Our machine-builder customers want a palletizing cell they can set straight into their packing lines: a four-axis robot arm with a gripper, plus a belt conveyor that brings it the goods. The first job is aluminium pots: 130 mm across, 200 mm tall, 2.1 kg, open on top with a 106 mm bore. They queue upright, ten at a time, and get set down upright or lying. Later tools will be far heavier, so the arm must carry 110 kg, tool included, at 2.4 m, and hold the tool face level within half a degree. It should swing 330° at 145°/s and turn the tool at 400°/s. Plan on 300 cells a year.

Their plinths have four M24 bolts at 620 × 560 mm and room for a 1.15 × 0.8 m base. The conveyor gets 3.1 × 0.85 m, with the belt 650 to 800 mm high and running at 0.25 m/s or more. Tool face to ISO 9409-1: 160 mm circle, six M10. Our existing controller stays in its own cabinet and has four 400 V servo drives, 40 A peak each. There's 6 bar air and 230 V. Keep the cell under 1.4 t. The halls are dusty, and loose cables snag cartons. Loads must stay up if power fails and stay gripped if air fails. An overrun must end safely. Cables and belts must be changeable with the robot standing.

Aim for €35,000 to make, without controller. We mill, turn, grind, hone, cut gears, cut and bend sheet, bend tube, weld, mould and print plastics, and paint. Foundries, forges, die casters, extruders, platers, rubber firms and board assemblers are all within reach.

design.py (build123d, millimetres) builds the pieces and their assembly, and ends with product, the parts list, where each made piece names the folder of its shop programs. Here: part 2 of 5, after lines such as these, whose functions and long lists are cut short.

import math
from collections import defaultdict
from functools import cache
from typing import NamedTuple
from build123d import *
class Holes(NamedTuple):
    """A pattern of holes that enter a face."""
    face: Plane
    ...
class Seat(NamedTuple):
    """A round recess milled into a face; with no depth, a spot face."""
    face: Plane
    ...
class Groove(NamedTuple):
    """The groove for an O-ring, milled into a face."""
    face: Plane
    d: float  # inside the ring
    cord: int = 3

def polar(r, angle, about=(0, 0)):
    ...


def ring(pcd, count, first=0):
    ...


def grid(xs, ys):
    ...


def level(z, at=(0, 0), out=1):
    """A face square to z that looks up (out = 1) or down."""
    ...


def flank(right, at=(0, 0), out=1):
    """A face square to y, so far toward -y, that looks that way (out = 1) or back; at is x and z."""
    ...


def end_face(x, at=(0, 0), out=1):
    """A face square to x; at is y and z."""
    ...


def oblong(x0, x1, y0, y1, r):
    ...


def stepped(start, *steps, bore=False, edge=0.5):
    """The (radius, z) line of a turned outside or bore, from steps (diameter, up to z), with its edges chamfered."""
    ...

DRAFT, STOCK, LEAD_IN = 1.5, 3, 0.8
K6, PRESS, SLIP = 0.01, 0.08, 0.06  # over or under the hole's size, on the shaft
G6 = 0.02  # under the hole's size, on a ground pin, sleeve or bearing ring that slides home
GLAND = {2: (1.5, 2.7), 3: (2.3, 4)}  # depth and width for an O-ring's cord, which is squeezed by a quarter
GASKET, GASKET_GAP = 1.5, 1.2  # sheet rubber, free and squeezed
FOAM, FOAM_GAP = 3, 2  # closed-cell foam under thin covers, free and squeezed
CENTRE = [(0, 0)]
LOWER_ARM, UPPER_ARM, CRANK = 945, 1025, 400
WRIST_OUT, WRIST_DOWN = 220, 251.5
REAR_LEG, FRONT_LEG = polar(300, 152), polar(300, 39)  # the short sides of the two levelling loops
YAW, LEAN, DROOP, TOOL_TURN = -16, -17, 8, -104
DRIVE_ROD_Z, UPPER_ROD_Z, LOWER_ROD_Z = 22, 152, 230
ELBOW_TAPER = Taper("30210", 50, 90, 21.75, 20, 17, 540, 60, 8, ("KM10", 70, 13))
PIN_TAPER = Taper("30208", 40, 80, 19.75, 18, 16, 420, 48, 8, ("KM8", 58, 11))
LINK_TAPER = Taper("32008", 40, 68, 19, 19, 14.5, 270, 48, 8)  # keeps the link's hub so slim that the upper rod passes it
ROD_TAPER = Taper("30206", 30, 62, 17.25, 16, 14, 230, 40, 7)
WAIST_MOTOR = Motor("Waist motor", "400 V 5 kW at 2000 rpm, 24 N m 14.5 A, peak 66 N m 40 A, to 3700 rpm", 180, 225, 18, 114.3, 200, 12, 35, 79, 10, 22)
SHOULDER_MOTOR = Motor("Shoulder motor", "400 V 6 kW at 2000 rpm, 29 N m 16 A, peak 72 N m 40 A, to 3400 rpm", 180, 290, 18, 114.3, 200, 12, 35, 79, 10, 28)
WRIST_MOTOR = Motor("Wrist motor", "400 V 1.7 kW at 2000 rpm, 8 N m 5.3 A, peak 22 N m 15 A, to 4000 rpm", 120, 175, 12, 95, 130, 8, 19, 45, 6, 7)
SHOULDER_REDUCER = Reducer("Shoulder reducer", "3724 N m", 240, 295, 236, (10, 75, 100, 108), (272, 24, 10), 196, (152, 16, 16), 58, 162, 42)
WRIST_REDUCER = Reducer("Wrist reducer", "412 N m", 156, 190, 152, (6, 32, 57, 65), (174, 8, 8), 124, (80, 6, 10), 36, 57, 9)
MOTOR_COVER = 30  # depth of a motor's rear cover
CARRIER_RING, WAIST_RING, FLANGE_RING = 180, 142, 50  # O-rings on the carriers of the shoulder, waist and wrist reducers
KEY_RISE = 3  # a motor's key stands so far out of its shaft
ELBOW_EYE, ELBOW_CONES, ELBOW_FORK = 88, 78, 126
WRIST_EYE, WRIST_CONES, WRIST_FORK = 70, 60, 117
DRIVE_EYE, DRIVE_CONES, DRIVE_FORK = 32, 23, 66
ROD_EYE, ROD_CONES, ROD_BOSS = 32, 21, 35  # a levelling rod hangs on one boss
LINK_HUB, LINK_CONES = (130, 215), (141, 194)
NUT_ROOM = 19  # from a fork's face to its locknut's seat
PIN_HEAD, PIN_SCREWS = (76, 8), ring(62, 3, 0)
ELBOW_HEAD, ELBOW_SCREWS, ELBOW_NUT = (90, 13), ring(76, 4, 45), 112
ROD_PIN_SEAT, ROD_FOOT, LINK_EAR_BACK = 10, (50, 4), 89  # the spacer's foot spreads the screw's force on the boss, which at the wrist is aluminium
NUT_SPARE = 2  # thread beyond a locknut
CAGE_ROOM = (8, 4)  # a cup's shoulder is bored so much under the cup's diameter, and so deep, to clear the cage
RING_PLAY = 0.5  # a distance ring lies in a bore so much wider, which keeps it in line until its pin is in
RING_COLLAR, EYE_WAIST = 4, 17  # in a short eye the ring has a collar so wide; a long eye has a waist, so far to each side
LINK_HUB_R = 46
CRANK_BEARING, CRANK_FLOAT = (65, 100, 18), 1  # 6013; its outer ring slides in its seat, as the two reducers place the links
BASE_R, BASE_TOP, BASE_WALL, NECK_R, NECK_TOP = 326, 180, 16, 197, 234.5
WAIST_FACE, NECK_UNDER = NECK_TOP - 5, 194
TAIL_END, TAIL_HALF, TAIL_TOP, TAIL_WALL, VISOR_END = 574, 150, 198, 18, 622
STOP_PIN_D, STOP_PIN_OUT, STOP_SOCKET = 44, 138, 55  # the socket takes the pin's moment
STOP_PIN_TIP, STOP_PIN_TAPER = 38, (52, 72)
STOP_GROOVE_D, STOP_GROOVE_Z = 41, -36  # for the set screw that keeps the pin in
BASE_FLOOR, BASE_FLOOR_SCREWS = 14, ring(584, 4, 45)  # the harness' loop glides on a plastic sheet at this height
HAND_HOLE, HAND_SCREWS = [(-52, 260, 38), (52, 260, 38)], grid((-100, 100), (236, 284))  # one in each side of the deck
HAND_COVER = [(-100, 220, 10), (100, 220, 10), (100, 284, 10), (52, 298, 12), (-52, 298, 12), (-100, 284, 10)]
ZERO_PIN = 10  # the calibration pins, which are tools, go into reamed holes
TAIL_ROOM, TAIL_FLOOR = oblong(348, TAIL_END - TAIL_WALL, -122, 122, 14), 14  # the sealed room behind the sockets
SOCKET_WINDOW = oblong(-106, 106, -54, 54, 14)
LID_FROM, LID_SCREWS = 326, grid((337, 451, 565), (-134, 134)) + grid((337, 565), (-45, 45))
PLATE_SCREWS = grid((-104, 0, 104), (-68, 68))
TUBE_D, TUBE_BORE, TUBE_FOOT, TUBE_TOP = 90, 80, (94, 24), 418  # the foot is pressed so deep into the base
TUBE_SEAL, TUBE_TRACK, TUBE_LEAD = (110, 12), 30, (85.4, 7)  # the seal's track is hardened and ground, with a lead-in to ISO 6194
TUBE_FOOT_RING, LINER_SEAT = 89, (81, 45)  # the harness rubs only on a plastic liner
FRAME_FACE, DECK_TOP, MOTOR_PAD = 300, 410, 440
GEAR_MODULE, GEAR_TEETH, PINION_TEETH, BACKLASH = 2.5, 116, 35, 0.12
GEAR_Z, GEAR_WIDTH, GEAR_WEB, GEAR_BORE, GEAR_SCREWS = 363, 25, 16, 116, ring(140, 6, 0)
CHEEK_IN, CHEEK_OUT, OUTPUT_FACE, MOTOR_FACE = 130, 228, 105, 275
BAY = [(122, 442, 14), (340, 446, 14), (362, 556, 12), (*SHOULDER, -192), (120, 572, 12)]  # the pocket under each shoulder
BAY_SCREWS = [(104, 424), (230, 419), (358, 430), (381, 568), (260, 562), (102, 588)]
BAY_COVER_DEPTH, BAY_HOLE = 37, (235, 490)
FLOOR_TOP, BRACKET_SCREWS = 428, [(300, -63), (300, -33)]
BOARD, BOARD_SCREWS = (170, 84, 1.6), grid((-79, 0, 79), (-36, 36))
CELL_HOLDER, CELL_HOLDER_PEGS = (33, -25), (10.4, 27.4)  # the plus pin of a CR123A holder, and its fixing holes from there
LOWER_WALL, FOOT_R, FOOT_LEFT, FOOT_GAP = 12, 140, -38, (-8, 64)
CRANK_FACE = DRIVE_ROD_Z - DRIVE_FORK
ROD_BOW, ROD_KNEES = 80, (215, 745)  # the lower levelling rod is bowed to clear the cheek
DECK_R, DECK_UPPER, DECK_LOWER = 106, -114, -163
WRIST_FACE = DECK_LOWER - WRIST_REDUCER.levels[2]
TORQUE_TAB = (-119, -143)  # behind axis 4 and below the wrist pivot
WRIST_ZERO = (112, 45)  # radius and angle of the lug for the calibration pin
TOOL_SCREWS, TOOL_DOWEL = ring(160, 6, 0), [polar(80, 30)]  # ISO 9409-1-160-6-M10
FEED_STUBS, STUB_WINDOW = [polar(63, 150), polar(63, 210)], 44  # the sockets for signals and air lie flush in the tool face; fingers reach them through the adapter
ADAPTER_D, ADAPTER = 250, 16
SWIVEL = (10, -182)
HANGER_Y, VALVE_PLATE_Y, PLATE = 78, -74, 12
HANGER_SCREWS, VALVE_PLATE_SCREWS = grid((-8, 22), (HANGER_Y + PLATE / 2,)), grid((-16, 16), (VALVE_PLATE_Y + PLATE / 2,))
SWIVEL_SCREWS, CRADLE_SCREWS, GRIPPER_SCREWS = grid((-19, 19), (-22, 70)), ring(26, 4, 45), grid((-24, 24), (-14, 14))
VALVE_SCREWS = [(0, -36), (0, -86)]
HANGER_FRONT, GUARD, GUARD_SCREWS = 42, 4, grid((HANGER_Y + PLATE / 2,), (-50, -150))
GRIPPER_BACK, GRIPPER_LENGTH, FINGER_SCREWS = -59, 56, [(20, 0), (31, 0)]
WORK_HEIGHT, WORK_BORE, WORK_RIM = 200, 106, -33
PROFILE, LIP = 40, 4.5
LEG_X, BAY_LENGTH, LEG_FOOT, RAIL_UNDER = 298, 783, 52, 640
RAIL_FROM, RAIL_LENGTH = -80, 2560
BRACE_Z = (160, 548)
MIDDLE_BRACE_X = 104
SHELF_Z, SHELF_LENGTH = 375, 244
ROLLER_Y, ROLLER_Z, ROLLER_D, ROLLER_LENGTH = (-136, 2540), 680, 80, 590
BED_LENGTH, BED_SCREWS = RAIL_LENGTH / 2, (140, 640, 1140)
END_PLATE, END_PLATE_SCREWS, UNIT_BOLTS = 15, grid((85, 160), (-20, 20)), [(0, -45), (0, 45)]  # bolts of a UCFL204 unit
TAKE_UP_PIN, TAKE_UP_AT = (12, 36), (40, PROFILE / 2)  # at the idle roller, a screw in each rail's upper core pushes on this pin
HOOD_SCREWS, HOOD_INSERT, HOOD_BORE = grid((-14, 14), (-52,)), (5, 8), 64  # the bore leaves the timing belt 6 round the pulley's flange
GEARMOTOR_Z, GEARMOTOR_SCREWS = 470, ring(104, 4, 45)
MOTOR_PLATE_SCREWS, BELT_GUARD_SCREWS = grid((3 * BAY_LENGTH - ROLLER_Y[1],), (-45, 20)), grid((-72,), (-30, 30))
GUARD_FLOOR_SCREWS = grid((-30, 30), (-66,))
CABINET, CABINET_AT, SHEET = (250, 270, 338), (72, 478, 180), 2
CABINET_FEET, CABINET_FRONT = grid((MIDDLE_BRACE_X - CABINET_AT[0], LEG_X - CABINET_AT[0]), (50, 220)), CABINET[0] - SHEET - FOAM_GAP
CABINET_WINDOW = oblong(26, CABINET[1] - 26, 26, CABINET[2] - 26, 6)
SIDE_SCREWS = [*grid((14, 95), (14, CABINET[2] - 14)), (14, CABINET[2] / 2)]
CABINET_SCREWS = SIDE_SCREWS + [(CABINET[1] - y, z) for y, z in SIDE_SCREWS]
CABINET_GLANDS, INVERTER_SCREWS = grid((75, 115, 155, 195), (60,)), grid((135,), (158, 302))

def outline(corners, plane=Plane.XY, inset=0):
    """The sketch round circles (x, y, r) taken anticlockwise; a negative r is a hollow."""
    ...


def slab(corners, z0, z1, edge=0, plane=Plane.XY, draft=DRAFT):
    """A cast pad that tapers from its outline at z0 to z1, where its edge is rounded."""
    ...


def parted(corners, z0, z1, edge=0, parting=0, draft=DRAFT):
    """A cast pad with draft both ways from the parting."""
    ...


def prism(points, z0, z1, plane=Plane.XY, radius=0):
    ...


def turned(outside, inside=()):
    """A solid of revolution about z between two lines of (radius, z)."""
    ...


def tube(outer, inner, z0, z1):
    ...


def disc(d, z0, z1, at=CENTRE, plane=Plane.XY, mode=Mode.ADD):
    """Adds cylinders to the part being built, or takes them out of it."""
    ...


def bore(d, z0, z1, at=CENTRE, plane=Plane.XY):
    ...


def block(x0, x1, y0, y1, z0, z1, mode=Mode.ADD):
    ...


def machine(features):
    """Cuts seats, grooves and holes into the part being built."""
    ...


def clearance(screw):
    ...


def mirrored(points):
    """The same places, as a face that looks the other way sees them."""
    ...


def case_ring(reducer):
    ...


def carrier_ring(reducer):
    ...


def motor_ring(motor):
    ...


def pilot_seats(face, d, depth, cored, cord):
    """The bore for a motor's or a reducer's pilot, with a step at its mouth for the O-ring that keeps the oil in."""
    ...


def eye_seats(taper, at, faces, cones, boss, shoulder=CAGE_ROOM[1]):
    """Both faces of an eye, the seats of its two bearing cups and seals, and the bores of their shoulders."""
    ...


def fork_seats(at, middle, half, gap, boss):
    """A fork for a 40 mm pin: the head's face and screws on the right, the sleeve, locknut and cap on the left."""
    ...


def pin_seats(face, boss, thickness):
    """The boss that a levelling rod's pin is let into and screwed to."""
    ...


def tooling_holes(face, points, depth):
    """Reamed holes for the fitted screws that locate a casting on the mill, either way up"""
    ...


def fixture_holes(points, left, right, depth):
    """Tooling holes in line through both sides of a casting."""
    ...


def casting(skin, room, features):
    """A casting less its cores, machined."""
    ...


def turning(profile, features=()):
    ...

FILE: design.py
def rod_skin(length, eye, half, width, thick, web, bow=0):
    """A rod of I-section between two eyes, straight or bowed."""
    w, neck, (low, high) = width / 2, eye + 70, ROD_KNEES
    if bow:
        shank = [(0, 0, w + 8), (low + 20, bow - 200, w - 200), (high - 20, bow - 200, w - 200), (length, 0, w + 8), (high - 20, bow - 200, w + 200), (low + 20, bow - 200, w + 200)]
        flutes = [[(66, 27, w - 8), (150, 61, w - 11)], [(low + 10, bow, w - 11), (high - 10, bow, w - 11)], [(length - 140, 61, w - 11), (length - 66, 29, w - 8)]]
    else:
        shank = [(0, 0, eye - 6), (neck, -w - 150, -150), (length - neck, -w - 150, -150), (length, 0, eye - 6), (length - neck, w + 150, -150), (neck, w + 150, -150)]
        flutes = [[(eye + 28, 0, w - 11), (length - eye - 28, 0, w - 11)]]
    with BuildPart() as skin:
        add(parted(shank, -thick / 2, thick / 2, 4))
        for flute, way in grid(flutes, (1, -1)):
            add(slab([(x, y, r + 3) for x, y, r in flute], way * thick / 2, way * web / 2, 3, draft=10), mode=Mode.SUBTRACT)
        for x in (0, length):
            add(parted([(x, 0, eye)], -half - STOCK, half + STOCK))
    return skin.part


def rod_room(length, taper, half):
    with BuildPart() as room:
        disc(taper.od - 12, -half - STOCK, half + STOCK, [(0, 0), (length, 0)])
    return room.part


def rod_holes(sizes):
    """Tooling holes in a rod's web."""
    length, web, bow = sizes[0], sizes[5], sum(sizes[6:])
    return tooling_holes(level(web / 2 + 1), [(108, 0.55 * bow), (length / 2, bow), (length - 104, 0.55 * bow)], web + 2)


DRIVE_ROD, LOWER_ROD, UPPER_ROD = (LOWER_ARM, 57, DRIVE_EYE, 60, 46, 14), (LOWER_ARM, 45, ROD_EYE, 60, 34, 10, ROD_BOW), (UPPER_ARM, 45, ROD_EYE, 44, 34, 14)
DRIVE_ROD_CUTS = [s for x in (0, LOWER_ARM) for s in eye_seats(PIN_TAPER, (x, 0), (-DRIVE_EYE, DRIVE_EYE), (-DRIVE_CONES, DRIVE_CONES), 118)]
LOWER_ROD_CUTS, UPPER_ROD_CUTS = ([s for x in (0, length) for s in eye_seats(ROD_TAPER, (x, 0), (-ROD_EYE, ROD_EYE), (-ROD_CONES, ROD_CONES), 94)] for length in (LOWER_ARM, UPPER_ARM))


def make_drive_rod():
    return casting(rod_skin(*DRIVE_ROD), rod_room(LOWER_ARM, PIN_TAPER, DRIVE_EYE), [*DRIVE_ROD_CUTS, rod_holes(DRIVE_ROD)])


def make_lower_rod():
    return casting(rod_skin(*LOWER_ROD), rod_room(LOWER_ARM, ROD_TAPER, ROD_EYE), [*LOWER_ROD_CUTS, rod_holes(LOWER_ROD)])


def make_upper_rod():
    return casting(rod_skin(*UPPER_ROD), rod_room(UPPER_ARM, ROD_TAPER, ROD_EYE), [*UPPER_ROD_CUTS, rod_holes(UPPER_ROD)])


LINK_KNEE = (FRONT_LEG[0] - 90, FRONT_LEG[1] + 2)
LINK_EAR = [(*FRONT_LEG, 47), (80, 192, 26), (98, 128, 26)]


@cache
def link_skin():
    mid, ear = UPPER_ROD_Z, UPPER_ROD_Z - ROD_BOSS
    with BuildPart() as skin:
        add(parted([(0, 0, LINK_HUB_R - 4), (*LINK_KNEE, 36), (*REAR_LEG, 36)], mid - 17, mid + 17, 5, mid))
        add(parted([(-8, 92, 30), (42, 158, 22), (-155, 132, 16)], mid - 18, mid + 18, 0, mid, -6), mode=Mode.SUBTRACT)
        add([slab([(-150, 171, 11), (15, 198, 11)], mid + 17 * way, mid + 11 * way, 3, draft=10) for way in (1, -1)], mode=Mode.SUBTRACT)  # flutes
        add(parted([(0, 0, LINK_HUB_R)], LINK_HUB[0] - STOCK, LINK_HUB[1] + STOCK, 0, mid))
        add(parted([(*REAR_LEG, 42)], mid - 19, LOWER_ROD_Z - ROD_BOSS + STOCK, 0, mid))
        add(slab([(*REAR_LEG, 27)], mid - 19, mid - 2, 4, draft=10), mode=Mode.SUBTRACT)
        add(slab([(116, 199, 19), (94, 192, 18), (102, 136, 17)], mid, ear - 8))  # the front leg steps in, past the upper rod
        add(slab(LINK_EAR, ear - 3, LINK_EAR_BACK, 4))
        add(slab([(*FRONT_LEG, 36)], ear - 3, ear + STOCK))
    return skin.part


@cache
def link_room():
    with BuildPart() as room:
        disc(LINK_TAPER.od - 12, LINK_HUB[0] - STOCK, LINK_HUB[1] + STOCK)
    return room.part


LINK_CUTS = [*eye_seats(LINK_TAPER, (0, 0), LINK_HUB, LINK_CONES, 2 * LINK_HUB_R + 4, 8), *pin_seats(level(LOWER_ROD_Z - ROD_BOSS, REAR_LEG), 88, 45),
             *pin_seats(level(UPPER_ROD_Z - ROD_BOSS, FRONT_LEG), 76, UPPER_ROD_Z - ROD_BOSS - LINK_EAR_BACK)]
LINK_HOLES = [tooling_holes(level(UPPER_ROD_Z + 17), [(-195, 135), (-70, 55), (55, 205)], 34)]


def make_elbow_link():
    return casting(link_skin(), link_room(), LINK_CUTS + LINK_HOLES)


AXIS_4 = Plane((WRIST_OUT, 0, 0), (1, 0, 0), (0, 1, 0))
HORN = [(0, 0, 57), (100, -121, 20), (212, -121, 20), (*FRONT_LEG, 47), (85, 88, -32)]
HORN_RIB = [(105, 20, 9), (145, 115, 9)]
WRIST_EAR = [(0, 0, 57), (112, -123, 18), (200, -129, 12), (212, -60, -56)]


@cache
def wrist_skin():
    with BuildPart() as skin:
        add(slab(HORN, WRIST_EYE + 5, WRIST_FORK - 6, 6))
        add(slab(HORN_RIB, WRIST_EYE + 5, WRIST_EYE + 1, draft=20))
        add(slab(WRIST_EAR, -WRIST_EYE - 5, 6 - WRIST_FORK, 6))
        for way in (1, -1):
            add(slab([(0, 0, 49)], way * 100, way * (WRIST_FORK + STOCK)))
        add(slab([(*FRONT_LEG, 38)], 100, UPPER_ROD_Z - ROD_BOSS + STOCK))
        add(slab(oblong(90, 200, -140, -120, 6), -80, 80, draft=0))  # floor between the ears
        add(AXIS_4.location * turned([(DECK_R, DECK_LOWER - STOCK), (DECK_R, -143), (DECK_R - 2, -141), (DECK_R, -139), (DECK_R, -122), (DECK_R - 6, DECK_UPPER - 2)]))
        add(slab(oblong(-62, 80, -62, 62, 16), DECK_UPPER - 6, DECK_UPPER + STOCK, plane=AXIS_4, draft=0))
        add(slab([(*polar(r, WRIST_ZERO[1]), 12) for r in (95, WRIST_ZERO[0])], -146, -122, plane=AXIS_4, draft=0))
        disc(20, -130, TORQUE_TAB[1] - STOCK, [(TORQUE_TAB[0], 0)], AXIS_4)
    return skin.part


@cache
def wrist_room():
    with BuildPart() as room:
        add(AXIS_4.location * turned([(73, DECK_LOWER - STOCK), (73, -142), (44, -142), (44, DECK_UPPER + STOCK)]))
        disc(PIN_TAPER.track - 8, -WRIST_FORK - STOCK, WRIST_FORK + STOCK)
    return room.part


DECK_UNDER = Plane((WRIST_OUT, DECK_LOWER, 0), (1, 0, 0), (0, -1, 0))
WRIST_PLUG, WRIST_CLIP = [(67.5, 0)], level(6 - WRIST_FORK, (120, -78), -1)
WRIST_CUTS = [
    *fork_seats((0, 0), 0, WRIST_FORK, WRIST_EYE + 5, 102), *pin_seats(level(UPPER_ROD_Z - ROD_BOSS, FRONT_LEG), 80, 42),
    Seat(DECK_UNDER, 2 * DECK_R + 4, cored=146), *pilot_seats(DECK_UNDER, WRIST_REDUCER.spigot, 9, 146, 2), Holes(DECK_UNDER, case_ring(WRIST_REDUCER), 8, 18, "tapped"),
    Holes(DECK_UNDER.offset(DECK_LOWER - TORQUE_TAB[1] + STOCK), [(TORQUE_TAB[0], 0)], 6, 26, "tapped", True, (22, STOCK)),
    *pilot_seats(AXIS_4.offset(DECK_UPPER), WRIST_MOTOR.pilot, 8, 88, 2), Holes(AXIS_4.offset(DECK_UPPER), motor_ring(WRIST_MOTOR), 8, 16, "tapped"),
    Holes(AXIS_4.offset(-122), [polar(*WRIST_ZERO)], ZERO_PIN, 24, "reamed", True),
    Holes(WRIST_CLIP, CENTRE, 8, 16, "tapped"), Holes(AXIS_4.offset(DECK_UPPER), WRIST_PLUG, 10, 28, "tapped", True, pitch=1)]
WRIST_HOLES = [*fixture_holes([(50, -48), (78, -70), (108, -100)], 6 - WRIST_FORK, WRIST_FORK - 6, 36), tooling_holes(AXIS_4.offset(-120), grid((-116,), (-60, -28, 28, 60)), 20)]


def make_wrist_housing():
    with BuildPart() as housing:
        add(casting(wrist_skin(), wrist_room(), WRIST_CUTS + WRIST_HOLES))
        block(WRIST_OUT - 70, WRIST_OUT + 90, DECK_UPPER, DECK_UPPER + 5, -66, 66, Mode.SUBTRACT)  # the motor's pad
    return housing.part


@cache
def bay_cover_skin():
    """Drawn in the frame's side view, with its rim on z = 0."""
    rim = [(x, y, r + 22) for x, y, r in BAY]
    with BuildPart() as skin:
        add([slab(rim, BAY_FLOOR, STOCK), slab(rim, BAY_FLOOR, -BAY_COVER_DEPTH, 5)])
        add(slab([(x, y, r + 14) for x, y, r in BAY], STOCK, BAY_FLOOR, 3, draft=2), mode=Mode.SUBTRACT)
        for x, y in BAY_SCREWS:
            add(slab([(x, y, 9)], BAY_FLOOR, STOCK))
        for x, y in BOARD_SCREWS:
            add(slab([(BAY_HOLE[0] + x, BAY_HOLE[1] + y, 5)], BAY_FLOOR, BOARD_POSTS + STOCK, draft=3))
    return skin.part


BAY_FLOOR, BOARD_POSTS = 6 - BAY_COVER_DEPTH, -21
BAY_COVER_CUTS = [Holes(level(BOARD_POSTS + STOCK, BAY_HOLE), BOARD_SCREWS, 3, 11, "tapped", sink=(12, STOCK)),
                  Holes(level(-BAY_COVER_DEPTH, out=-1), mirrored(BAY_SCREWS), 6.6, BAY_COVER_DEPTH, through=True, sink=(11, 8))]


def make_bay_gasket():
    with BuildPart() as part:
        with BuildSketch() as rim:
            add(outline(BAY, inset=-21))
            add(outline(BAY, inset=-14), mode=Mode.SUBTRACT)
            with Locations(*BAY_SCREWS):
                Circle(8)
            fillet([v for v in rim.vertices() if abs(min(math.dist((v.X, v.Y), p) for p in BAY_SCREWS) - 8) < 0.01 and v.distance_to(outline(BAY, inset=-21)) < 0.01], 1)
            with Locations(*BAY_SCREWS):
                Circle(clearance(6) / 2, mode=Mode.SUBTRACT)
        extrude(amount=GASKET)
    return part.part


def make_bay_cover():
    with BuildPart() as cover:
        add(bay_cover_skin())
        block(60, 420, 380, 640, 0, 10, Mode.SUBTRACT)
        machine(BAY_COVER_CUTS)
    return cover.part


# ---------------------------------------------------------------- Turned pieces
MOTOR_FLANGE_FACE = MOTOR_FACE - OUTPUT_FACE - SHOULDER_REDUCER.levels[2]
MOTOR_FLANGE_RIM = CHEEK_OUT - OUTPUT_FACE - SHOULDER_REDUCER.levels[2]
MOTOR_FLANGE = (stepped(0, (SHOULDER_REDUCER.flange - 1, MOTOR_FLANGE_RIM), (250, MOTOR_FLANGE_FACE), edge=1),
                stepped(0, (SHOULDER_REDUCER.spigot + 2 * GLAND[3][1], GLAND[3][0]), (SHOULDER_REDUCER.spigot, 9), (228, 25), (150, 48),
                        (SHOULDER_MOTOR.pilot, MOTOR_FLANGE_FACE - GLAND[2][0]), (SHOULDER_MOTOR.pilot + 2 * GLAND[2][1], MOTOR_FLANGE_FACE), bore=True, edge=0.3))
FLANGE_PLUGS = ring(216, 2)  # the oil is filled at the top and drained at the bottom
MOTOR_FLANGE_CUTS = [Holes(level(MOTOR_FLANGE_RIM), case_ring(SHOULDER_REDUCER), 11, MOTOR_FLANGE_RIM, through=True, sink=(17, 10)),
                     Holes(level(MOTOR_FLANGE_FACE), motor_ring(SHOULDER_MOTOR), 12, 25, "tapped"),
                     Holes(level(MOTOR_FLANGE_FACE), FLANGE_PLUGS, 10, MOTOR_FLANGE_FACE - 25, "tapped", True, pitch=1)]


def make_motor_flange():
    return turning(MOTOR_FLANGE, MOTOR_FLANGE_CUTS)


def fork_pin(fork, cones):
    """Thread M40x1.5 and its relief, journal, seal track and head."""
    nut, taper = NUT_ROOM - fork, PIN_TAPER
    return stepped(pin_thread(fork)[1], (taper.bore, nut + 1), (taper.bore - 2.5, nut + 5), (taper.bore - G6, cones), (taper.track - G6, fork), (PIN_HEAD[0], fork + PIN_HEAD[1])), ()


def journals(taper):
    """The ground diameters under a bearing and under its seal."""
    return [taper.bore - G6, taper.track - G6]


def pin_thread(fork):
    return PIN_TAPER.bore, NUT_ROOM - fork - PIN_TAPER.nut[2] - NUT_SPARE, NUT_ROOM - fork + 1


def sleeve(taper, length):
    """Carries a pin in the fork's ear on the nut's side. It is ground inside and out, and the nut clamps it."""
    return stepped(0, (taper.track - G6, length)), stepped(0, (taper.bore, length), bore=True)


def distance_ring(taper, cones, collar=False):
    """Takes the force of the nut or screw between two cones; its length is picked to set their preload. A collar lies in the bore of the cups' shoulder."""
    half, d = cones - taper.cone, taper.track - SLIP
    middle = [(d, half - RING_COLLAR / 2), (taper.od - CAGE_ROOM[0] - RING_PLAY, half + RING_COLLAR / 2)] * collar
    return stepped(0, *middle, (d, 2 * half)), stepped(0, (taper.bore + SLIP, 2 * half), bore=True)


def head_holes(fork):
    return [Holes(level(fork + PIN_HEAD[1]), PIN_SCREWS, clearance(6), PIN_HEAD[1], through=True)]


DRIVE_PIN, WRIST_PIN = fork_pin(DRIVE_FORK, DRIVE_CONES), fork_pin(WRIST_FORK, WRIST_CONES)
DRIVE_SLEEVE, WRIST_SLEEVE = sleeve(PIN_TAPER, DRIVE_FORK - NUT_ROOM - DRIVE_CONES), sleeve(PIN_TAPER, WRIST_FORK - NUT_ROOM - WRIST_CONES)
ELBOW_SLEEVE = sleeve(ELBOW_TAPER, ELBOW_NUT - ELBOW_CONES)
ROD_SPACER = stepped(0, ROD_FOOT, (ROD_TAPER.track - SLIP, ROD_BOSS - ROD_CONES)), stepped(0, (ROD_TAPER.bore + SLIP, ROD_BOSS - ROD_CONES), bore=True)
ROD_RING, DRIVE_RING, WRIST_RING = distance_ring(ROD_TAPER, ROD_CONES), distance_ring(PIN_TAPER, DRIVE_CONES, collar=True), distance_ring(PIN_TAPER, WRIST_CONES)
ELBOW_RING, LINK_RING = distance_ring(ELBOW_TAPER, ELBOW_CONES), distance_ring(LINK_TAPER, (LINK_CONES[1] - LINK_CONES[0]) / 2, collar=True)
ELBOW_THREADS = [(t.bore, nut + t.nut[2] + NUT_SPARE, nut - 1) for t, nut in ((ELBOW_TAPER, ELBOW_NUT), (PIN_TAPER, LINK_CONES[1]))]
ELBOW_SHAFT = stepped(-ELBOW_FORK - ELBOW_HEAD[1], (ELBOW_HEAD[0] - SLIP, -ELBOW_FORK), (ELBOW_TAPER.track - G6, -ELBOW_CONES), (ELBOW_TAPER.bore - G6, ELBOW_NUT - 5),
                      (ELBOW_TAPER.bore - 2.5, ELBOW_NUT - 1), ELBOW_THREADS[0][:2], (PIN_TAPER.track - G6, LINK_CONES[0]),
                      (PIN_TAPER.bore - G6, LINK_CONES[1] - 5), (PIN_TAPER.bore - 2.5, LINK_CONES[1] - 1), ELBOW_THREADS[1][:2]), ()
ELBOW_SHAFT_CUTS = [Holes(level(-ELBOW_FORK - ELBOW_HEAD[1], out=-1), ELBOW_SCREWS, clearance(6), ELBOW_HEAD[1], through=True)]
ELBOW_COVER = stepped(0, (122, 24), edge=1.5), [(ELBOW_HEAD[0] / 2 + 0.5, 0), (ELBOW_HEAD[0] / 2, 0.5), (ELBOW_HEAD[0] / 2, 20), (0, 20), (0, 24)]
COVER_SCREW = (0, 8)
ELBOW_COVER_CUTS = [Holes(flank(61), [COVER_SCREW], 6, 17, "tapped", True)]  # for a set screw
ROD_PIN_END, ROD_PIN_SINK = ROD_BOSS + ROD_CONES + 4, 42
ROD_PIN = (stepped(1 - ROD_PIN_SEAT, (ROD_TAPER.bore + K6, ROD_BOSS + ROD_CONES), (38, ROD_PIN_END)),
           stepped(1 - ROD_PIN_SEAT, (clearance(12), ROD_PIN_SINK), (19, ROD_PIN_END), bore=True, edge=0))
STOP_PIN = (stepped(-STOP_SOCKET, (STOP_PIN_D - SLIP, STOP_GROOVE_Z - 3), (STOP_GROOVE_D, STOP_GROOVE_Z + 3), (STOP_PIN_D - SLIP, STOP_PIN_TAPER[0]))[:-1]
            + stepped(STOP_PIN_TAPER[1], (STOP_PIN_TIP, STOP_PIN_OUT), edge=1)[1:], ())
STUB_FITS = (50 + PRESS, CRANK_BEARING[0] + K6)
CRANK_STUB = stepped(-20, (STUB_FITS[0], 0), (76, FOOT_LEFT - CRANK_FACE), (STUB_FITS[1], FOOT_LEFT - CRANK_FACE + CRANK_BEARING[2]), edge=1), ()
TUBE_LOW, TUBE_GROOVE = WAIST_FACE - TUBE_FOOT[1], WAIST_FACE - 8
CABLE_TUBE = (stepped(TUBE_LOW, (TUBE_FOOT[0] + PRESS, TUBE_GROOVE - GLAND[3][1] / 2), (TUBE_FOOT[0] - 2 * GLAND[3][0], TUBE_GROOVE + GLAND[3][1] / 2), (TUBE_FOOT[0] + PRESS, WAIST_FACE),
                      (TUBE_D + 1, TUBE_TOP - TUBE_TRACK), (TUBE_D, TUBE_TOP))[:-2] + [(TUBE_D / 2, TUBE_TOP - TUBE_LEAD[1]), (TUBE_LEAD[0] / 2, TUBE_TOP)],
              stepped(TUBE_LOW, (TUBE_BORE, TUBE_TOP - LINER_SEAT[1]), (LINER_SEAT[0], TUBE_TOP), bore=True))
TUBE_LINER = (stepped(NECK_UNDER - 2, (TUBE_BORE - 0.6, TUBE_TOP - LINER_SEAT[1] + 1))[:-1] + stepped(TUBE_TOP - LINER_SEAT[1] + 3, (LINER_SEAT[0] + PRESS, TUBE_TOP), (TUBE_LEAD[0], TUBE_TOP + 4))[1:],
              stepped(NECK_UNDER - 2, (TUBE_BORE - 8, TUBE_TOP + 4), bore=True, edge=2))
PINION_WASHER = stepped(0, (44, 4)), stepped(0, (13, 4), bore=True, edge=0)
FLANGE_DISC, FLANGE_TOP, PLUG_SINK = 13.5, WRIST_DOWN + WRIST_FACE, (16, 4)
FLANGE_ZERO = WRIST_ZERO[1] - TOOL_TURN + math.degrees(math.asin((ZERO_PIN + 6) / 2 / WRIST_ZERO[0]))  # at the zero of axis 4 a 6 mm pin in the rim touches the housing's
FLANGE_ZERO_HOLE = Holes(Plane((*polar(100, FLANGE_ZERO), FLANGE_DISC / 2), z_dir=polar(1, FLANGE_ZERO)), CENTRE, 6, 12, "reamed")
TOOL_FLANGE = stepped(0, (200, FLANGE_DISC), (110, FLANGE_TOP), (WRIST_REDUCER.bore - SLIP, FLANGE_TOP + 4)), [(50.5, 0), (50, 0.5), (50, 8), (0, 8), (0, FLANGE_TOP + 4)]

TOOL_FLANGE_CUTS = [Holes(level(8, out=-1), carrier_ring(WRIST_REDUCER), 11, FLANGE_TOP - 8, through=True, sink=(17, 10)),
                    Holes(level(0, out=-1), TOOL_SCREWS, 10, FLANGE_DISC, "tapped", True), Holes(level(0, out=-1), mirrored(TOOL_DOWEL), 10, FLANGE_DISC, "reamed", True),
                    Holes(level(0, out=-1), FEED_STUBS, 14.5, FLANGE_DISC, through=True), Groove(level(FLANGE_TOP), FLANGE_RING),
                    Holes(level(8, out=-1), CENTRE, 10, FLANGE_TOP - 4, "tapped", True, PLUG_SINK, 1)]  # drains the wrist's gear
ADAPTER_DISC = [(ADAPTER_D / 2 - 1, -ADAPTER), (ADAPTER_D / 2, 1 - ADAPTER), (ADAPTER_D / 2, -4), (ADAPTER_D / 2 - 4, 0), (50 - SLIP / 2, 0), (50 - SLIP / 2, 5), (49, 6)], ()
ADAPTER_CUTS = [Holes(level(-ADAPTER, out=-1), TOOL_SCREWS, 11, ADAPTER, through=True, sink=(17, 9)), *[Seat(level(0, at), STUB_WINDOW, ADAPTER + 0.5, above=6) for at in FEED_STUBS],
                Holes(level(0), TOOL_DOWEL, 10, ADAPTER, "reamed", True), Holes(level(0), HANGER_SCREWS + VALVE_PLATE_SCREWS, 6.6, ADAPTER, through=True, sink=(11, 7)),
                Holes(level(-ADAPTER, out=-1), CENTRE, 18, ADAPTER + 6, through=True)]  # to the drain plug
ROLLER_WALL, ROLLER_SHAFT_D, ROLLER_SHAFT_HALF, PULLEY_X = 4, 20, 370, -306.5
ROLLER_BAR, ROLLER_SHOULDER = 30, 297  # the hubs are welded to the full bar, and only its ends are turned down
ROLLER_SHAFT = stepped(-ROLLER_SHAFT_HALF, (ROLLER_SHAFT_D, -ROLLER_SHOULDER), (ROLLER_BAR, ROLLER_SHOULDER), (ROLLER_SHAFT_D, ROLLER_SHAFT_HALF))
ROLLER_HUB = stepped(0, (ROLLER_D - 2 * ROLLER_WALL - 0.3, 12)), stepped(0, (ROLLER_BAR + 0.2, 12), bore=True, edge=0)


def make_drive_pin():
    return turning(DRIVE_PIN, head_holes(DRIVE_FORK))


def make_wrist_pin():
    return turning(WRIST_PIN, head_holes(WRIST_FORK))


def make_elbow_shaft():
    return turning(ELBOW_SHAFT, ELBOW_SHAFT_CUTS)


def make_drive_sleeve():
    return turning(DRIVE_SLEEVE)


def make_wrist_sleeve():
    return turning(WRIST_SLEEVE)


def make_elbow_sleeve():
    return turning(ELBOW_SLEEVE)


def make_rod_spacer():
    return turning(ROD_SPACER)


def make_rod_ring():
    return turning(ROD_RING)


def make_drive_ring():
    return turning(DRIVE_RING)


def make_wrist_ring():
    return turning(WRIST_RING)


def make_elbow_ring():
    return turning(ELBOW_RING)


def make_link_ring():
    return turning(LINK_RING)


def make_elbow_cover():
    return turning(ELBOW_COVER, ELBOW_COVER_CUTS)


def make_rod_pin():
    return turning(ROD_PIN)


def make_stop_pin():
    return turning(STOP_PIN)


def make_crank_stub():
    return turning(CRANK_STUB)


def make_cable_tube():
    return turning(CABLE_TUBE)


def make_tube_liner():
    return turning(TUBE_LINER)


def make_pinion_washer():
    return turning(PINION_WASHER)


def make_tool_flange():
    return turning(TOOL_FLANGE, [*TOOL_FLANGE_CUTS, FLANGE_ZERO_HOLE])


def make_adapter_disc():
    return turning(ADAPTER_DISC, ADAPTER_CUTS)


def make_roller_hub():
    return turning(ROLLER_HUB)


def tooth_line(teeth):
    """The outline of involute teeth of 20 degrees, with a tooth on +x."""
    pitch, pressure = GEAR_MODULE * teeth / 2, math.radians(20)
    base, flanks = pitch * math.cos(pressure), []
    for rise in (-1.25, 0, 1) if teeth > 100 else (-1.25, -0.7, 0, 0.5, 1):
        r = pitch + rise * GEAR_MODULE
        angle = math.acos(min(base / r, 1))
        half = math.pi / (2 * teeth) + BACKLASH / (2 * pitch) + math.tan(angle) - angle - math.tan(pressure) + pressure
        flanks.append((r, math.degrees(half)))
    gap = [(r, -half) for r, half in flanks[::-1]] + flanks
    return [polar(r, 360 * (k + 0.5) / teeth + angle) for k in range(teeth) for r, angle in gap]


PINION_Z, PINION_WIDTH, PINION_HUB = GEAR_Z - 3, GEAR_WIDTH + 6, 56
PINION_LENGTH, PINION_KEYWAY = MOTOR_PAD - 8 - PINION_Z, WAIST_MOTOR.shaft / 2 + 3.3
CENTRE_GEAR = stepped(0, (GEAR_MODULE * (GEAR_TEETH + 2), GEAR_WIDTH), edge=0), stepped(0, (GEAR_BORE, GEAR_WEB), (230, GEAR_WIDTH), bore=True)
CENTRE_GEAR_CUTS = [Holes(level(GEAR_WEB), GEAR_SCREWS, 9, GEAR_WEB, through=True)]
PINION = stepped(0, (GEAR_MODULE * (PINION_TEETH + 2), PINION_WIDTH), (PINION_HUB, PINION_LENGTH), edge=0), stepped(0, (WAIST_MOTOR.shaft, PINION_LENGTH), bore=True)


def make_centre_gear():
    with BuildPart() as gear:
        add(prism(tooth_line(GEAR_TEETH), 0, GEAR_WIDTH))
        add(turned(CENTRE_GEAR[1]), mode=Mode.SUBTRACT)
        machine(CENTRE_GEAR_CUTS)
    return gear.part


def make_pinion():
    with BuildPart() as pinion:
        add(prism(tooth_line(PINION_TEETH), 0, PINION_WIDTH))
        disc(PINION_HUB, PINION_WIDTH, PINION_LENGTH)
        add(turned(PINION[1]), mode=Mode.SUBTRACT)
        block(0, PINION_KEYWAY, -WAIST_MOTOR.key / 2, WAIST_MOTOR.key / 2, 0, PINION_LENGTH, Mode.SUBTRACT)
    return pinion.part


CROWN = [(ROLLER_D / 2, 120), (ROLLER_D / 2 - 0.4, ROLLER_LENGTH / 2)]  # the tapered ends keep the belt in the middle


def make_roller_tube():
    return turned(mirrored(CROWN)[::-1] + CROWN, grid((ROLLER_D / 2 - ROLLER_WALL,), (-ROLLER_LENGTH / 2, ROLLER_LENGTH / 2)))


KEY, KEY_FLOOR = (16, 6, 6), 6.5  # DIN 6885 A 6x6x16
KEY_SEAT = Plane((0, KEY_FLOOR, PULLEY_X), (0, 0, 1), (0, 1, 0))


def make_roller_shaft():
    with BuildPart() as shaft:
        add(turned(ROLLER_SHAFT))
        with BuildSketch(KEY_SEAT):
            SlotOverall(*KEY[:2])
        extrude(amount=KEY[2], mode=Mode.SUBTRACT)
    return shaft.part


# ---------------------------------------------------------------- Milled pieces of the gripper
HANGER = [(-22, -ADAPTER), (-22, SWIVEL[1] - 32), (HANGER_FRONT, SWIVEL[1] - 32), (HANGER_FRONT, -ADAPTER)]
VALVE_PLATE = [(-28, -ADAPTER), (-28, -96), (28, -96), (28, -ADAPTER)]
CRADLE_ARM, CRADLE_HALF, FINGER_HEIGHT = HANGER_Y - 12, 22, 16
CRADLE = [(GRIPPER_BACK - 8, -32, 2), (GRIPPER_BACK - 2, -32, 2), (GRIPPER_BACK + 9, CRADLE_ARM - 9, -9), (30, CRADLE_ARM + 2, 2), (30, CRADLE_ARM + 8, 2), (GRIPPER_BACK + 2, CRADLE_ARM - 2, 12)]
FINGER = [(17, -5, 3), (WORK_BORE / 2 - 8, 0, 8), (17, 5, 3)]
FINGER_LEAD, FINGER_LEAD_ANGLE = 4, 30  # the nose centres a workpiece that stands off its place


def top_holes(screws):
    return Holes(Plane((0, -ADAPTER, PLATE / 2), (1, 0, 0), (0, 1, 0)), [(x, 0) for x, _ in screws], 6, 18, "tapped")


HANGER_CUTS = [Seat(level(PLATE, SWIVEL), 40, PLATE + 0.5, above=0), Holes(level(PLATE, SWIVEL), SWIVEL_SCREWS, 5, PLATE, "tapped", True), top_holes(HANGER_SCREWS),
               Holes(end_face(HANGER_FRONT), [(z, PLATE / 2) for _, z in GUARD_SCREWS], 5, 10, "tapped")]
VALVE_PLATE_CUTS = [Holes(level(PLATE), VALVE_SCREWS, 5, PLATE, "tapped", True), top_holes(VALVE_PLATE_SCREWS)]
CRADLE_CUTS = [Holes(flank(-CRADLE_ARM, (SWIVEL[0], 0)), CRADLE_SCREWS, 5.5, 10, through=True, sink=(10, 5.5)),
               Holes(end_face(GRIPPER_BACK - 10, out=-1), GRIPPER_SCREWS, 6.6, 10, through=True)]
FINGER_CUTS = [Holes(level(FINGER_HEIGHT), FINGER_SCREWS, 4.5, FINGER_HEIGHT, through=True, sink=(8, 5))]


def plate(blank, features):
    with BuildPart() as part:
        add(blank)
        machine(features)
    return part.part


def make_hanger():
    return plate(prism(HANGER, 0, PLATE, radius=3), HANGER_CUTS)


def make_valve_plate():
    return plate(prism(VALVE_PLATE, 0, PLATE, radius=3), VALVE_PLATE_CUTS)


def make_cradle():
    return plate(slab(CRADLE, -CRADLE_HALF, CRADLE_HALF, draft=0), CRADLE_CUTS)


def make_finger():
    top = (WORK_BORE / 2 - FINGER_LEAD, FINGER_HEIGHT)
    low = polar(12, FINGER_LEAD_ANGLE - 90, top)
    with BuildPart() as finger:
        add(slab(FINGER, 0, FINGER_HEIGHT, draft=0))
        add(prism([top, low, (low[0], FINGER_HEIGHT)], -10, 10, Plane.XZ), mode=Mode.SUBTRACT)
        machine(FINGER_CUTS)
    return finger.part


# ---------------------------------------------------------------- Sheet and plate
class Fold(NamedTuple):
    """A strip bent along a line of corners in a plane, from one level to another along that plane's normal."""
    plane: Plane
    line: list
    span: tuple
    thickness: float
    corner: float = 0  # radius of the blank's corners


def folded(fold, holes, window=None):
    with BuildPart() as sheet:
        with BuildSketch(fold.plane.offset(fold.span[0])):
            with BuildLine():
                middle = FilletPolyline(*fold.line, radius=1.5 * fold.thickness, mode=Mode.PRIVATE)
                sides = [Wire(middle.edges()).offset_2d(fold.thickness / 2, side=side, closed=False) for side in (Side.LEFT, Side.RIGHT)]
                add(sides)
                for tip in (fold.line[0], fold.line[-1]):
                    Line(*(min(side @ 0, side @ 1, key=lambda p: (p - Vector(tip)).length) for side in sides))
            make_face()
        extrude(amount=fold.span[1] - fold.span[0], dir=fold.plane.z_dir)
        if fold.corner:
            fillet(sheet.edges().filter_by(lambda edge: abs(edge.length - fold.thickness) < 1e-4), fold.corner)
        if window:
            extrude(window, fold.thickness, both=True, mode=Mode.SUBTRACT)
        machine(holes)
    return sheet.part


def through(thickness, at, d, kind="drilled", pitch=0):
    return Holes(level(thickness), at, d, thickness, kind, True, pitch=pitch)


LID, LID_WASHER, SOCKET_PLATE, MOTOR_PLATE = 4, 0.7, 6, 6
POWER_AT, SIGNAL_AT, USER_AT, AIR_AT = (-30, 0), (50, 0), (84, 24), (84, -24)  # on the connector plate
RELEASE_AT = grid((-75, -45, -15, 15), (40,))  # the brake release buttons of axes 1 to 4, flush and under the lid's visor
POWER_SCREWS = grid((POWER_AT[0] - 51.5, POWER_AT[0] + 51.5), (-16, 16))  # heavy-duty housing, size 16B
TAIL_LID_CUTS = [through(LID, LID_SCREWS, 6.6)]
CONNECTOR_PLATE_CUTS = [through(SOCKET_PLATE, PLATE_SCREWS, 6.6), through(SOCKET_PLATE, POWER_SCREWS, 4, "tapped"), through(SOCKET_PLATE, [SIGNAL_AT], 20, "tapped", 1.5),
                        through(SOCKET_PLATE, [USER_AT, AIR_AT], 16, "tapped", 1.5), through(SOCKET_PLATE, RELEASE_AT, 12.2)]
END_PLATE_CUTS = [through(END_PLATE, CENTRE, 26), through(END_PLATE, END_PLATE_SCREWS, 9), through(END_PLATE, UNIT_BOLTS, 10, "tapped"),
                  through(END_PLATE, [TAKE_UP_AT], TAKE_UP_PIN[0], "reamed"), through(END_PLATE, HOOD_SCREWS, clearance(4))]
MOTOR_PLATE_CUTS = [through(MOTOR_PLATE, CENTRE, 56), through(MOTOR_PLATE, GEARMOTOR_SCREWS + MOTOR_PLATE_SCREWS, 9), through(MOTOR_PLATE, BELT_GUARD_SCREWS + GUARD_FLOOR_SCREWS, 4, "tapped")]
VALVE_GUARD_CUTS = [through(GUARD, GUARD_SCREWS, 5.5)]
SHELF_SCREWS = grid((-LEG_X, LEG_X), (60, 190))
SHELF_CUTS = [through(SHEET, SHELF_SCREWS, 9)]
BASE_FLOOR_CUTS = [through(SHEET, BASE_FLOOR_SCREWS, 6.6)]
HAND_COVER_CUTS = [through(LID, HAND_SCREWS, 6.6)]


def make_base_floor():
    return plate(tube(2 * (BASE_R - BASE_WALL - 4), 0, 0, SHEET), BASE_FLOOR_CUTS)


def make_glide_sheet():
    return plate(tube(2 * (BASE_R - BASE_WALL - 5), 0, 0, SHEET), BASE_FLOOR_CUTS)


def make_hand_cover():
    return plate(slab(HAND_COVER, 0, LID, draft=0), HAND_COVER_CUTS)


def gasket(rim, window, points, screw, thickness):
    with BuildPart() as part:
        with BuildSketch():
            add(outline(rim))
            add(outline(window, inset=-1), mode=Mode.SUBTRACT)
            with Locations(*points):
                Circle(clearance(screw) / 2, mode=Mode.SUBTRACT)
        extrude(amount=thickness)
    return part.part


def make_hand_gasket():
    return gasket(HAND_COVER, HAND_HOLE, HAND_SCREWS, 6, FOAM)


def make_lid_gasket():
    return gasket(oblong(LID_FROM + 2, TAIL_END - 1, 7 - TAIL_HALF, TAIL_HALF - 7, 10), TAIL_ROOM, LID_SCREWS, 6, GASKET)


def make_plate_gasket():
    return gasket(oblong(-120, 120, -78, 78, 8), SOCKET_WINDOW, PLATE_SCREWS, 6, GASKET)


def make_cabinet_gasket():
    return gasket(oblong(5, CABINET[1] - 5, 5, CABINET[2] - 5, 4), CABINET_WINDOW, CABINET_SCREWS, 4, FOAM)


def make_tail_lid():
    return plate(slab(oblong(LID_FROM + 1, VISOR_END, 2 - TAIL_HALF, TAIL_HALF - 2, 12), 0, LID, draft=0), TAIL_LID_CUTS)


def make_connector_plate():
    with BuildPart() as part:
        extrude(outline(oblong(-132, 132, -82, 82, 8)), SOCKET_PLATE)
        extrude(outline(oblong(POWER_AT[0] - 43, POWER_AT[0] + 43, -18, 18, 3)), SOCKET_PLATE, mode=Mode.SUBTRACT)
        machine(CONNECTOR_PLATE_CUTS)
    return part.part


def make_valve_guard():
    edge, top = HANGER_Y + PLATE - 3, -ADAPTER - 4
    with BuildPart() as guard:
        extrude(outline([(-39, top, 3), (-39, -104, 3), (40, -137, -30), (73, -169, 3), (edge, -169, 3), (edge, top, 3)]), GUARD)
        extrude(outline(oblong(-6, 46, -66, -28, 6)), GUARD, mode=Mode.SUBTRACT)  # shows the valves' lamps
        machine(VALVE_GUARD_CUTS)
    return guard.part


def make_end_plate():
    corners = [(-20, -46, 12), (22, -46, 12), (62, -60, -20), (176, -36, 4), (176, 36, 4), (62, 60, -20), (22, 46, 12), (-20, 46, 12)]
    return plate(slab(corners, 0, END_PLATE, draft=0), END_PLATE_CUTS)


def make_motor_plate():
    leg, top = MOTOR_PLATE_SCREWS[0][0] - 12, -BELT_GUARD.span[0] - 8  # its upright part closes the guard's inner side
    corners = [(leg, -68, 8), (47, -68, 8), (47, top, 8), (-47, top, 8), (-63, 48, -8), (leg, 32, 8)]
    return plate(slab(corners, 0, MOTOR_PLATE, draft=0), MOTOR_PLATE_CUTS)


def make_shelf():
    return plate(slab(oblong(-LEG_X - 20, LEG_X + 20, 21, 20 + SHELF_LENGTH, 3), 0, SHEET, draft=0), SHELF_CUTS)


BRACKET_X, BRACKET_CLIP = 270, (-49, 555)
CABLE_BRACKET = Fold(Plane.XZ, [(BRACKET_X + 1.5, 572), (BRACKET_X + 1.5, FLOOR_TOP + 1.5), (318, FLOOR_TOP + 1.5)], (21, 75), 3)
CABLE_BRACKET_CUTS = [Holes(level(FLOOR_TOP + 3), BRACKET_SCREWS, 9, 3, through=True), Holes(end_face(BRACKET_X + 3), [BRACKET_CLIP], 9, 3, through=True)]
RAIL_IN, RAIL_TOP = LEG_X - PROFILE / 2, RAIL_UNDER + 2 * PROFILE
SLIDER_BED = Fold(Plane.XZ, [(1 - RAIL_IN, RAIL_TOP - 36), (1 - RAIL_IN, RAIL_TOP - 1), (RAIL_IN - 1, RAIL_TOP - 1), (RAIL_IN - 1, RAIL_TOP - 36)], (0.5 - BED_LENGTH, -0.5), SHEET)
SLIDER_BED_CUTS = [Holes(end_face(x), grid(BED_SCREWS, (RAIL_TOP - 20,)), 9, SHEET, through=True) for x in (RAIL_IN, SHEET - RAIL_IN)]
# The cabinet is a channel and two angled sides, which meet in its front. All seams are welded tight and ground flush.
CHASSIS = Fold(Plane.XZ, [(CABINET_FRONT - SHEET, 1), (1, 1), (1, CABINET[2] - 1), (CABINET_FRONT - SHEET, CABINET[2] - 1)], (SHEET - CABINET[1], -SHEET), SHEET, SHEET)
CABINET_SIDE = Fold(Plane.XY, [(0, 1), (CABINET_FRONT - 1, 1), (CABINET_FRONT - 1, CABINET[1] / 2)], (0, CABINET[2]), SHEET, 2 * SHEET)
EARTH_STUDS, COVER_STUD, LOCK_WASHER, CLINCH_HOLE = [(200, 130), (220, 220)], (215, 220), 0.5, 5.4
CHASSIS_CUTS = [Holes(level(SHEET), CABINET_FEET, 9, SHEET, through=True), Holes(end_face(SHEET), CABINET_GLANDS, 16.5, SHEET, through=True),
                Holes(end_face(SHEET), INVERTER_SCREWS + EARTH_STUDS, CLINCH_HOLE, SHEET, through=True)]
CABINET_SIDE_CUTS = [Holes(end_face(CABINET_FRONT), SIDE_SCREWS, CLINCH_HOLE, SHEET, through=True)]
CABINET_COVER_CUTS = [through(SHEET, CABINET_SCREWS, 5), through(SHEET, [COVER_STUD], 4)]
BELT_GUARD = Fold(Plane.XZ, [(-90, -1), (-48, -1), (-48, -43), (48, -43), (48, -1)], (-148, 50), SHEET)  # over the timing belt
BELT_GUARD_CUTS = [Holes(level(0), BELT_GUARD_SCREWS, 4.5, SHEET, through=True)]
GUARD_FLOOR = Fold(Plane.YZ, [(-75, -1), (-51.5, -1), (-51.5, -44)], (-49, 49), SHEET)  # shuts the guard from below
GUARD_FLOOR_CUTS = [Holes(level(0), GUARD_FLOOR_SCREWS, 4.5, SHEET, through=True)]


def make_guard_floor():
    return folded(GUARD_FLOOR, GUARD_FLOOR_CUTS)


def make_pulley_hood():
    """Shuts the upper pulley in between end plate and roller, and the guard from above. It lies on the plate's inner face, z = 0"""
    gap, depth, foot = LEG_X + (PROFILE - ROLLER_LENGTH) / 2 - 1.5, PROFILE - 0.5, -70
    with BuildPart() as hood:
        add(slab(oblong(-46, 46, foot, -30, 3), 0, -depth, draft=0))
        bore(ROLLER_D + 8, -gap, -depth)
        add(slab([(-43, foot + 3, 3), (43, foot + 3, 3), (43, -33, 3), (0, 0, ROLLER_D / 2 - 2), (-43, -33, 3)], 0, -gap, draft=0))
        bore(HOOD_BORE, 0, -gap)
        for way in (1, -1):  # a slot for each strand
            block(way * 20, way * 28.5, foot, 0, 0, -gap, Mode.SUBTRACT)
        bore(HOOD_INSERT[0], 0, -HOOD_INSERT[1] - 4, HOOD_SCREWS)
    return hood.part


def make_belt_guard():
    return folded(BELT_GUARD, BELT_GUARD_CUTS)


def make_cable_bracket():
    return folded(CABLE_BRACKET, CABLE_BRACKET_CUTS)


def make_slider_bed():
    return folded(SLIDER_BED, SLIDER_BED_CUTS)


def make_cabinet_chassis():
    return folded(CHASSIS, CHASSIS_CUTS)


def make_cabinet_cover():
    return plate(slab(oblong(0, CABINET[1], 0, CABINET[2], 3), 0, SHEET, draft=0), CABINET_COVER_CUTS)


def cabinet_window():
    return outline(CABINET_WINDOW, end_face(CABINET_FRONT - 1))


def make_cabinet_side():
    return folded(CABINET_SIDE, CABINET_SIDE_CUTS, cabinet_window())


def make_measurement_board():
    with BuildPart() as board:
        with BuildSketch():
            Rectangle(*BOARD[:2])
            with Locations(*BOARD_SCREWS, *[(CELL_HOLDER[0] + x, CELL_HOLDER[1]) for x in CELL_HOLDER_PEGS]):
                Circle(1.6, mode=Mode.SUBTRACT)
        extrude(amount=BOARD[2])
    return board.part


# ---------------------------------------------------------------- The conveyor's profiles: 40 series, slot 8
LEG_LENGTH, CROSS_LENGTH, LONG_LENGTH = RAIL_UNDER - LEG_FOOT, 2 * RAIL_IN, BAY_LENGTH - PROFILE
POST_LENGTH, POST_AT = SHELF_Z - BRACE_Z[0] - 1.5 * PROFILE, SHELF_LENGTH - PROFILE / 2


def profile_section(cores=(0,)):
    """40 x 40 with one core, 40 x 80 with two."""
    half = PROFILE / 2
    slot = [(half + 1, 4.1), (half - LIP, 4.1), (half - LIP, 10), (half - 7.5, 10), (half - 12.2, 5.3)]
    with BuildSketch() as section:
        RectangleRounded(PROFILE, PROFILE * len(cores), 4)
        turns = [(y, turn) for y in cores for turn in (0, 180)] + [(cores[-1], 90), (cores[0], 270)]
        with Locations(*[Pos(0, y) * Rot(0, 0, turn) for y, turn in turns]):
            Polygon(*slot, *mirrored(slot)[::-1], align=None, mode=Mode.SUBTRACT)
        with Locations(*grid((0,), cores)):
            Circle(3.4, mode=Mode.SUBTRACT)
        with Locations(*grid((-15, 15), (cores[0] - 15, cores[-1] + 15))):
            Circle(2.5, mode=Mode.SUBTRACT)
        if len(cores) > 1:
            RectangleRounded(33, 13, 2, mode=Mode.SUBTRACT)
    return section.sketch


def profile_bar(length, features, cores=(0,)):
    with BuildPart() as bar:
        extrude(profile_section(cores), length)
        machine(features)
    return bar.part


def tapped_ends(length, lower=8):
    return [Holes(level(0, out=-1), CENTRE, lower, 20 if lower == 8 else 36, "tapped"), Holes(level(length), CENTRE, 8, 20, "tapped")]


def key_holes(along, places, half=PROFILE / 2):
    """Holes through the core, for the key that tightens a screw whose head lies in the far slot."""
    face = end_face(half) if along == "x" else flank(half)
    return Holes(face, grid((0,), places), 7.5, 2 * half - 12, through=True)


LEG_CUTS = [*tapped_ends(LEG_LENGTH, 12), key_holes("x", [z - LEG_FOOT for z in BRACE_Z]), key_holes("y", [BRACE_Z[0] - LEG_FOOT, SHELF_Z - 20 - LEG_FOOT])]
CROSS_BRACE_CUTS = [*tapped_ends(CROSS_LENGTH), key_holes("x", [RAIL_IN + MIDDLE_BRACE_X])]
LONG_BRACE_CUTS = [*tapped_ends(LONG_LENGTH), key_holes("y", [POST_AT])]
SHELF_BEARER_CUTS = [tapped_ends(SHELF_LENGTH)[0], key_holes("y", [POST_AT])]
SHELF_POST_CUTS = tapped_ends(POST_LENGTH)
RAIL_CORES = (-PROFILE / 2, PROFILE / 2)
RAIL_CUTS = [key_holes("y", [k * BAY_LENGTH - RAIL_FROM for k in range(4)], PROFILE), Holes(level(0, (0, TAKE_UP_AT[1]), -1), CENTRE, 8, 42, "tapped")]


def make_leg():
    return profile_bar(LEG_LENGTH, LEG_CUTS)


def make_cross_brace():
    return profile_bar(CROSS_LENGTH, CROSS_BRACE_CUTS)


def make_long_brace():
    return profile_bar(LONG_LENGTH, LONG_BRACE_CUTS)


def make_shelf_bearer():
    return profile_bar(SHELF_LENGTH, SHELF_BEARER_CUTS)


def make_shelf_post():
    return profile_bar(POST_LENGTH, SHELF_POST_CUTS)


def make_rail():
    return profile_bar(RAIL_LENGTH, RAIL_CUTS, RAIL_CORES)


# ---------------------------------------------------------------- Bought: motors and reducers
def motor_outline(m, inset=0):
    half, corner = m.side / 2 - inset, 0.39 * m.side - inset / 2
    return [p for x, y in ((1, 0), (0, 1), (-1, 0), (0, -1)) for p in ((x * half + y * corner, y * half - x * corner), (x * half - y * corner, y * half + x * corner))]


def motor_levels(m):
    """Where the winding begins and ends, where the rear bearing ends, and the housing's end."""
    end = m.length - MOTOR_COVER
    return m.flange + 8, end - 0.34 * m.side, end - 0.24 * m.side, end


def motor_sockets(m):
    """Mouths of the power and the feedback socket, on the motor's -y side."""
    return [Vector(x * m.side, -m.side / 2 - 10, m.flange + (16 if m is WAIST_MOTOR else 34)) for x in (-0.13, 0.13)]


def shaft_screw(m):
    """The screw in the shaft's DIN 332 centre hole: its size, and the length that it clamps in a reducer's input gear."""
    return (6, 28) if m is WRIST_MOTOR else (12, 50)


def cover_screws(m):
    return [(x * m.side, y * m.side) for x, y in ((0.45, 0.25), (-0.25, 0.45), (-0.45, -0.25), (0.25, -0.45))]


def motor_flutes(m, z0, z1):
    """Cuts the flutes for the flange screws and their key into the part being built."""
    add([slab([(x, y, m.screw), (1.3 * x, 1.3 * y, m.screw)], z0, z1, draft=0) for x, y in motor_ring(m)], mode=Mode.SUBTRACT)


def make_motor_housing(m):
    front, rear, shield, end = motor_levels(m)
    with BuildPart() as housing:
        add(slab(oblong(-m.side / 2, m.side / 2, -m.side / 2, m.side / 2, m.side / 9), 0, m.flange, draft=0))
        add(prism(motor_outline(m, 2), m.flange, end))
        disc(m.pilot - SLIP, -4, 0)
        motor_flutes(m, m.flange, end)
        bore(clearance(m.screw), 0, m.flange, motor_ring(m))
        bore(0.86 * m.side, front - 4, rear)
        bore(0.78 * m.side, shield, end)
        bore(0.46 * m.side, 2, end)
        bore(m.shaft + 7.2, -4, 2)  # the shaft seal's lip
        bore(5, end - 12, end, cover_screws(m))
        if m is not WRIST_MOTOR:
            disc(26, m.side / 2 - 3, m.side / 2 + 10, [(p.X, p.Z) for p in motor_sockets(m)], Plane.XZ)
    return housing.part


def make_motor_stator(m):
    front, rear, _, _ = motor_levels(m)
    with BuildPart() as stator:
        add(tube(0.86 * m.side, 0.52 * m.side, front + 14, rear - 18))
        add(tube(0.8 * m.side, 0.58 * m.side, front, rear - 4))  # the winding's heads
        with Locations((0, 0, (front + rear) / 2)), PolarLocations(0.27 * m.side, 12):
            Box(0.05 * m.side, 4, rear, mode=Mode.SUBTRACT)
    return stator.part


def make_motor_rotor(m):
    front, rear, shield, end = motor_levels(m)
    with BuildPart() as rotor:
        add(turned(stepped(-m.reach, (m.shaft, -8), (m.shaft + 7, front + 14), (0.51 * m.side, rear - 18), (m.shaft + 7, shield), (0.7 * m.shaft, end + 16))))
        block(0, m.shaft / 2 + KEY_RISE, -m.key / 2, m.key / 2, 4 - m.reach, -14)
        bore(shaft_screw(m)[0], -m.reach, 2.5 * shaft_screw(m)[0] - m.reach)
    return rotor.part


def make_motor_bearing(m):
    r, big, w = m.shaft / 2 + 3.53, 0.23 * m.side, 0.1 * m.side
    return turned([(big - 5, 1), (big - 5, 0), (big, 0), (big, w), (big - 5, w), (big - 5, w - 1)], [(r + 4, 1), (r + 4, 0), (r, 0), (r, w), (r + 4, w), (r + 4, w - 1)])


def make_motor_brake(m):
    """Back plate, friction disc, armature and coil."""
    _, _, shield, end = motor_levels(m)
    return turned(stepped(shield, (0.72 * m.side, shield + 5), (0.6 * m.side, shield + 10), (0.72 * m.side, end - 2)), [(0.35 * m.shaft + 0.1, shield), (0.35 * m.shaft + 0.1, end - 2)])


def make_motor_resolver(m):
    end = motor_levels(m)[3]
    return tube(52, 0.7 * m.shaft + 0.6, end - 2, end + 18)


WRIST_SOCKETS = [Vector(x, -92, WRIST_MOTOR.length - MOTOR_COVER - 27) for x in (-16, 16)]  # under the terminal box


def make_motor_cover(m):
    end = motor_levels(m)[3]
    with BuildPart() as cover:
        add(prism(motor_outline(m, 2 * (m is WAIST_MOTOR)), end, m.length, radius=0.08 * m.side))
        fillet(cover.faces().sort_by(Axis.Z)[-1].edges(), 3)
        if m is WRIST_MOTOR:  # terminal box
            add(slab(oblong(-42, 42, end - 27, m.length - 1, 4), m.side / 2 - 1, 108, 3, Plane.XZ, 0))
            block(-38, 38, -104, -40, end + 2, m.length - 5, Mode.SUBTRACT)
        if m is SHOULDER_MOTOR:
            bore(13, end, m.length, motor_ring(m))  # for the key of the flange screws
        else:
            motor_flutes(m, end, m.length)
        bore(0.82 * m.side, end, m.length - 4)
        machine([Holes(level(m.length), cover_screws(m), 5.5, MOTOR_COVER, sink=(9, 5))])
    return cover.part


def reducer_race(g):
    """The case's bore, the width of a main bearing, and where the two begin."""
    width = round(0.17 * g.levels[3])
    return round(g.carrier + 0.6 * (g.spigot - g.carrier)), width, (g.levels[0] + 5, g.levels[3] - width)


def reducer_discs(g):
    """Where the two cycloid discs begin, and their width."""
    _, width, (low, high) = reducer_race(g)
    room = high - low - width
    return (low + width + 1, low + width + room / 2 + 0.5), room / 2 - 1.5
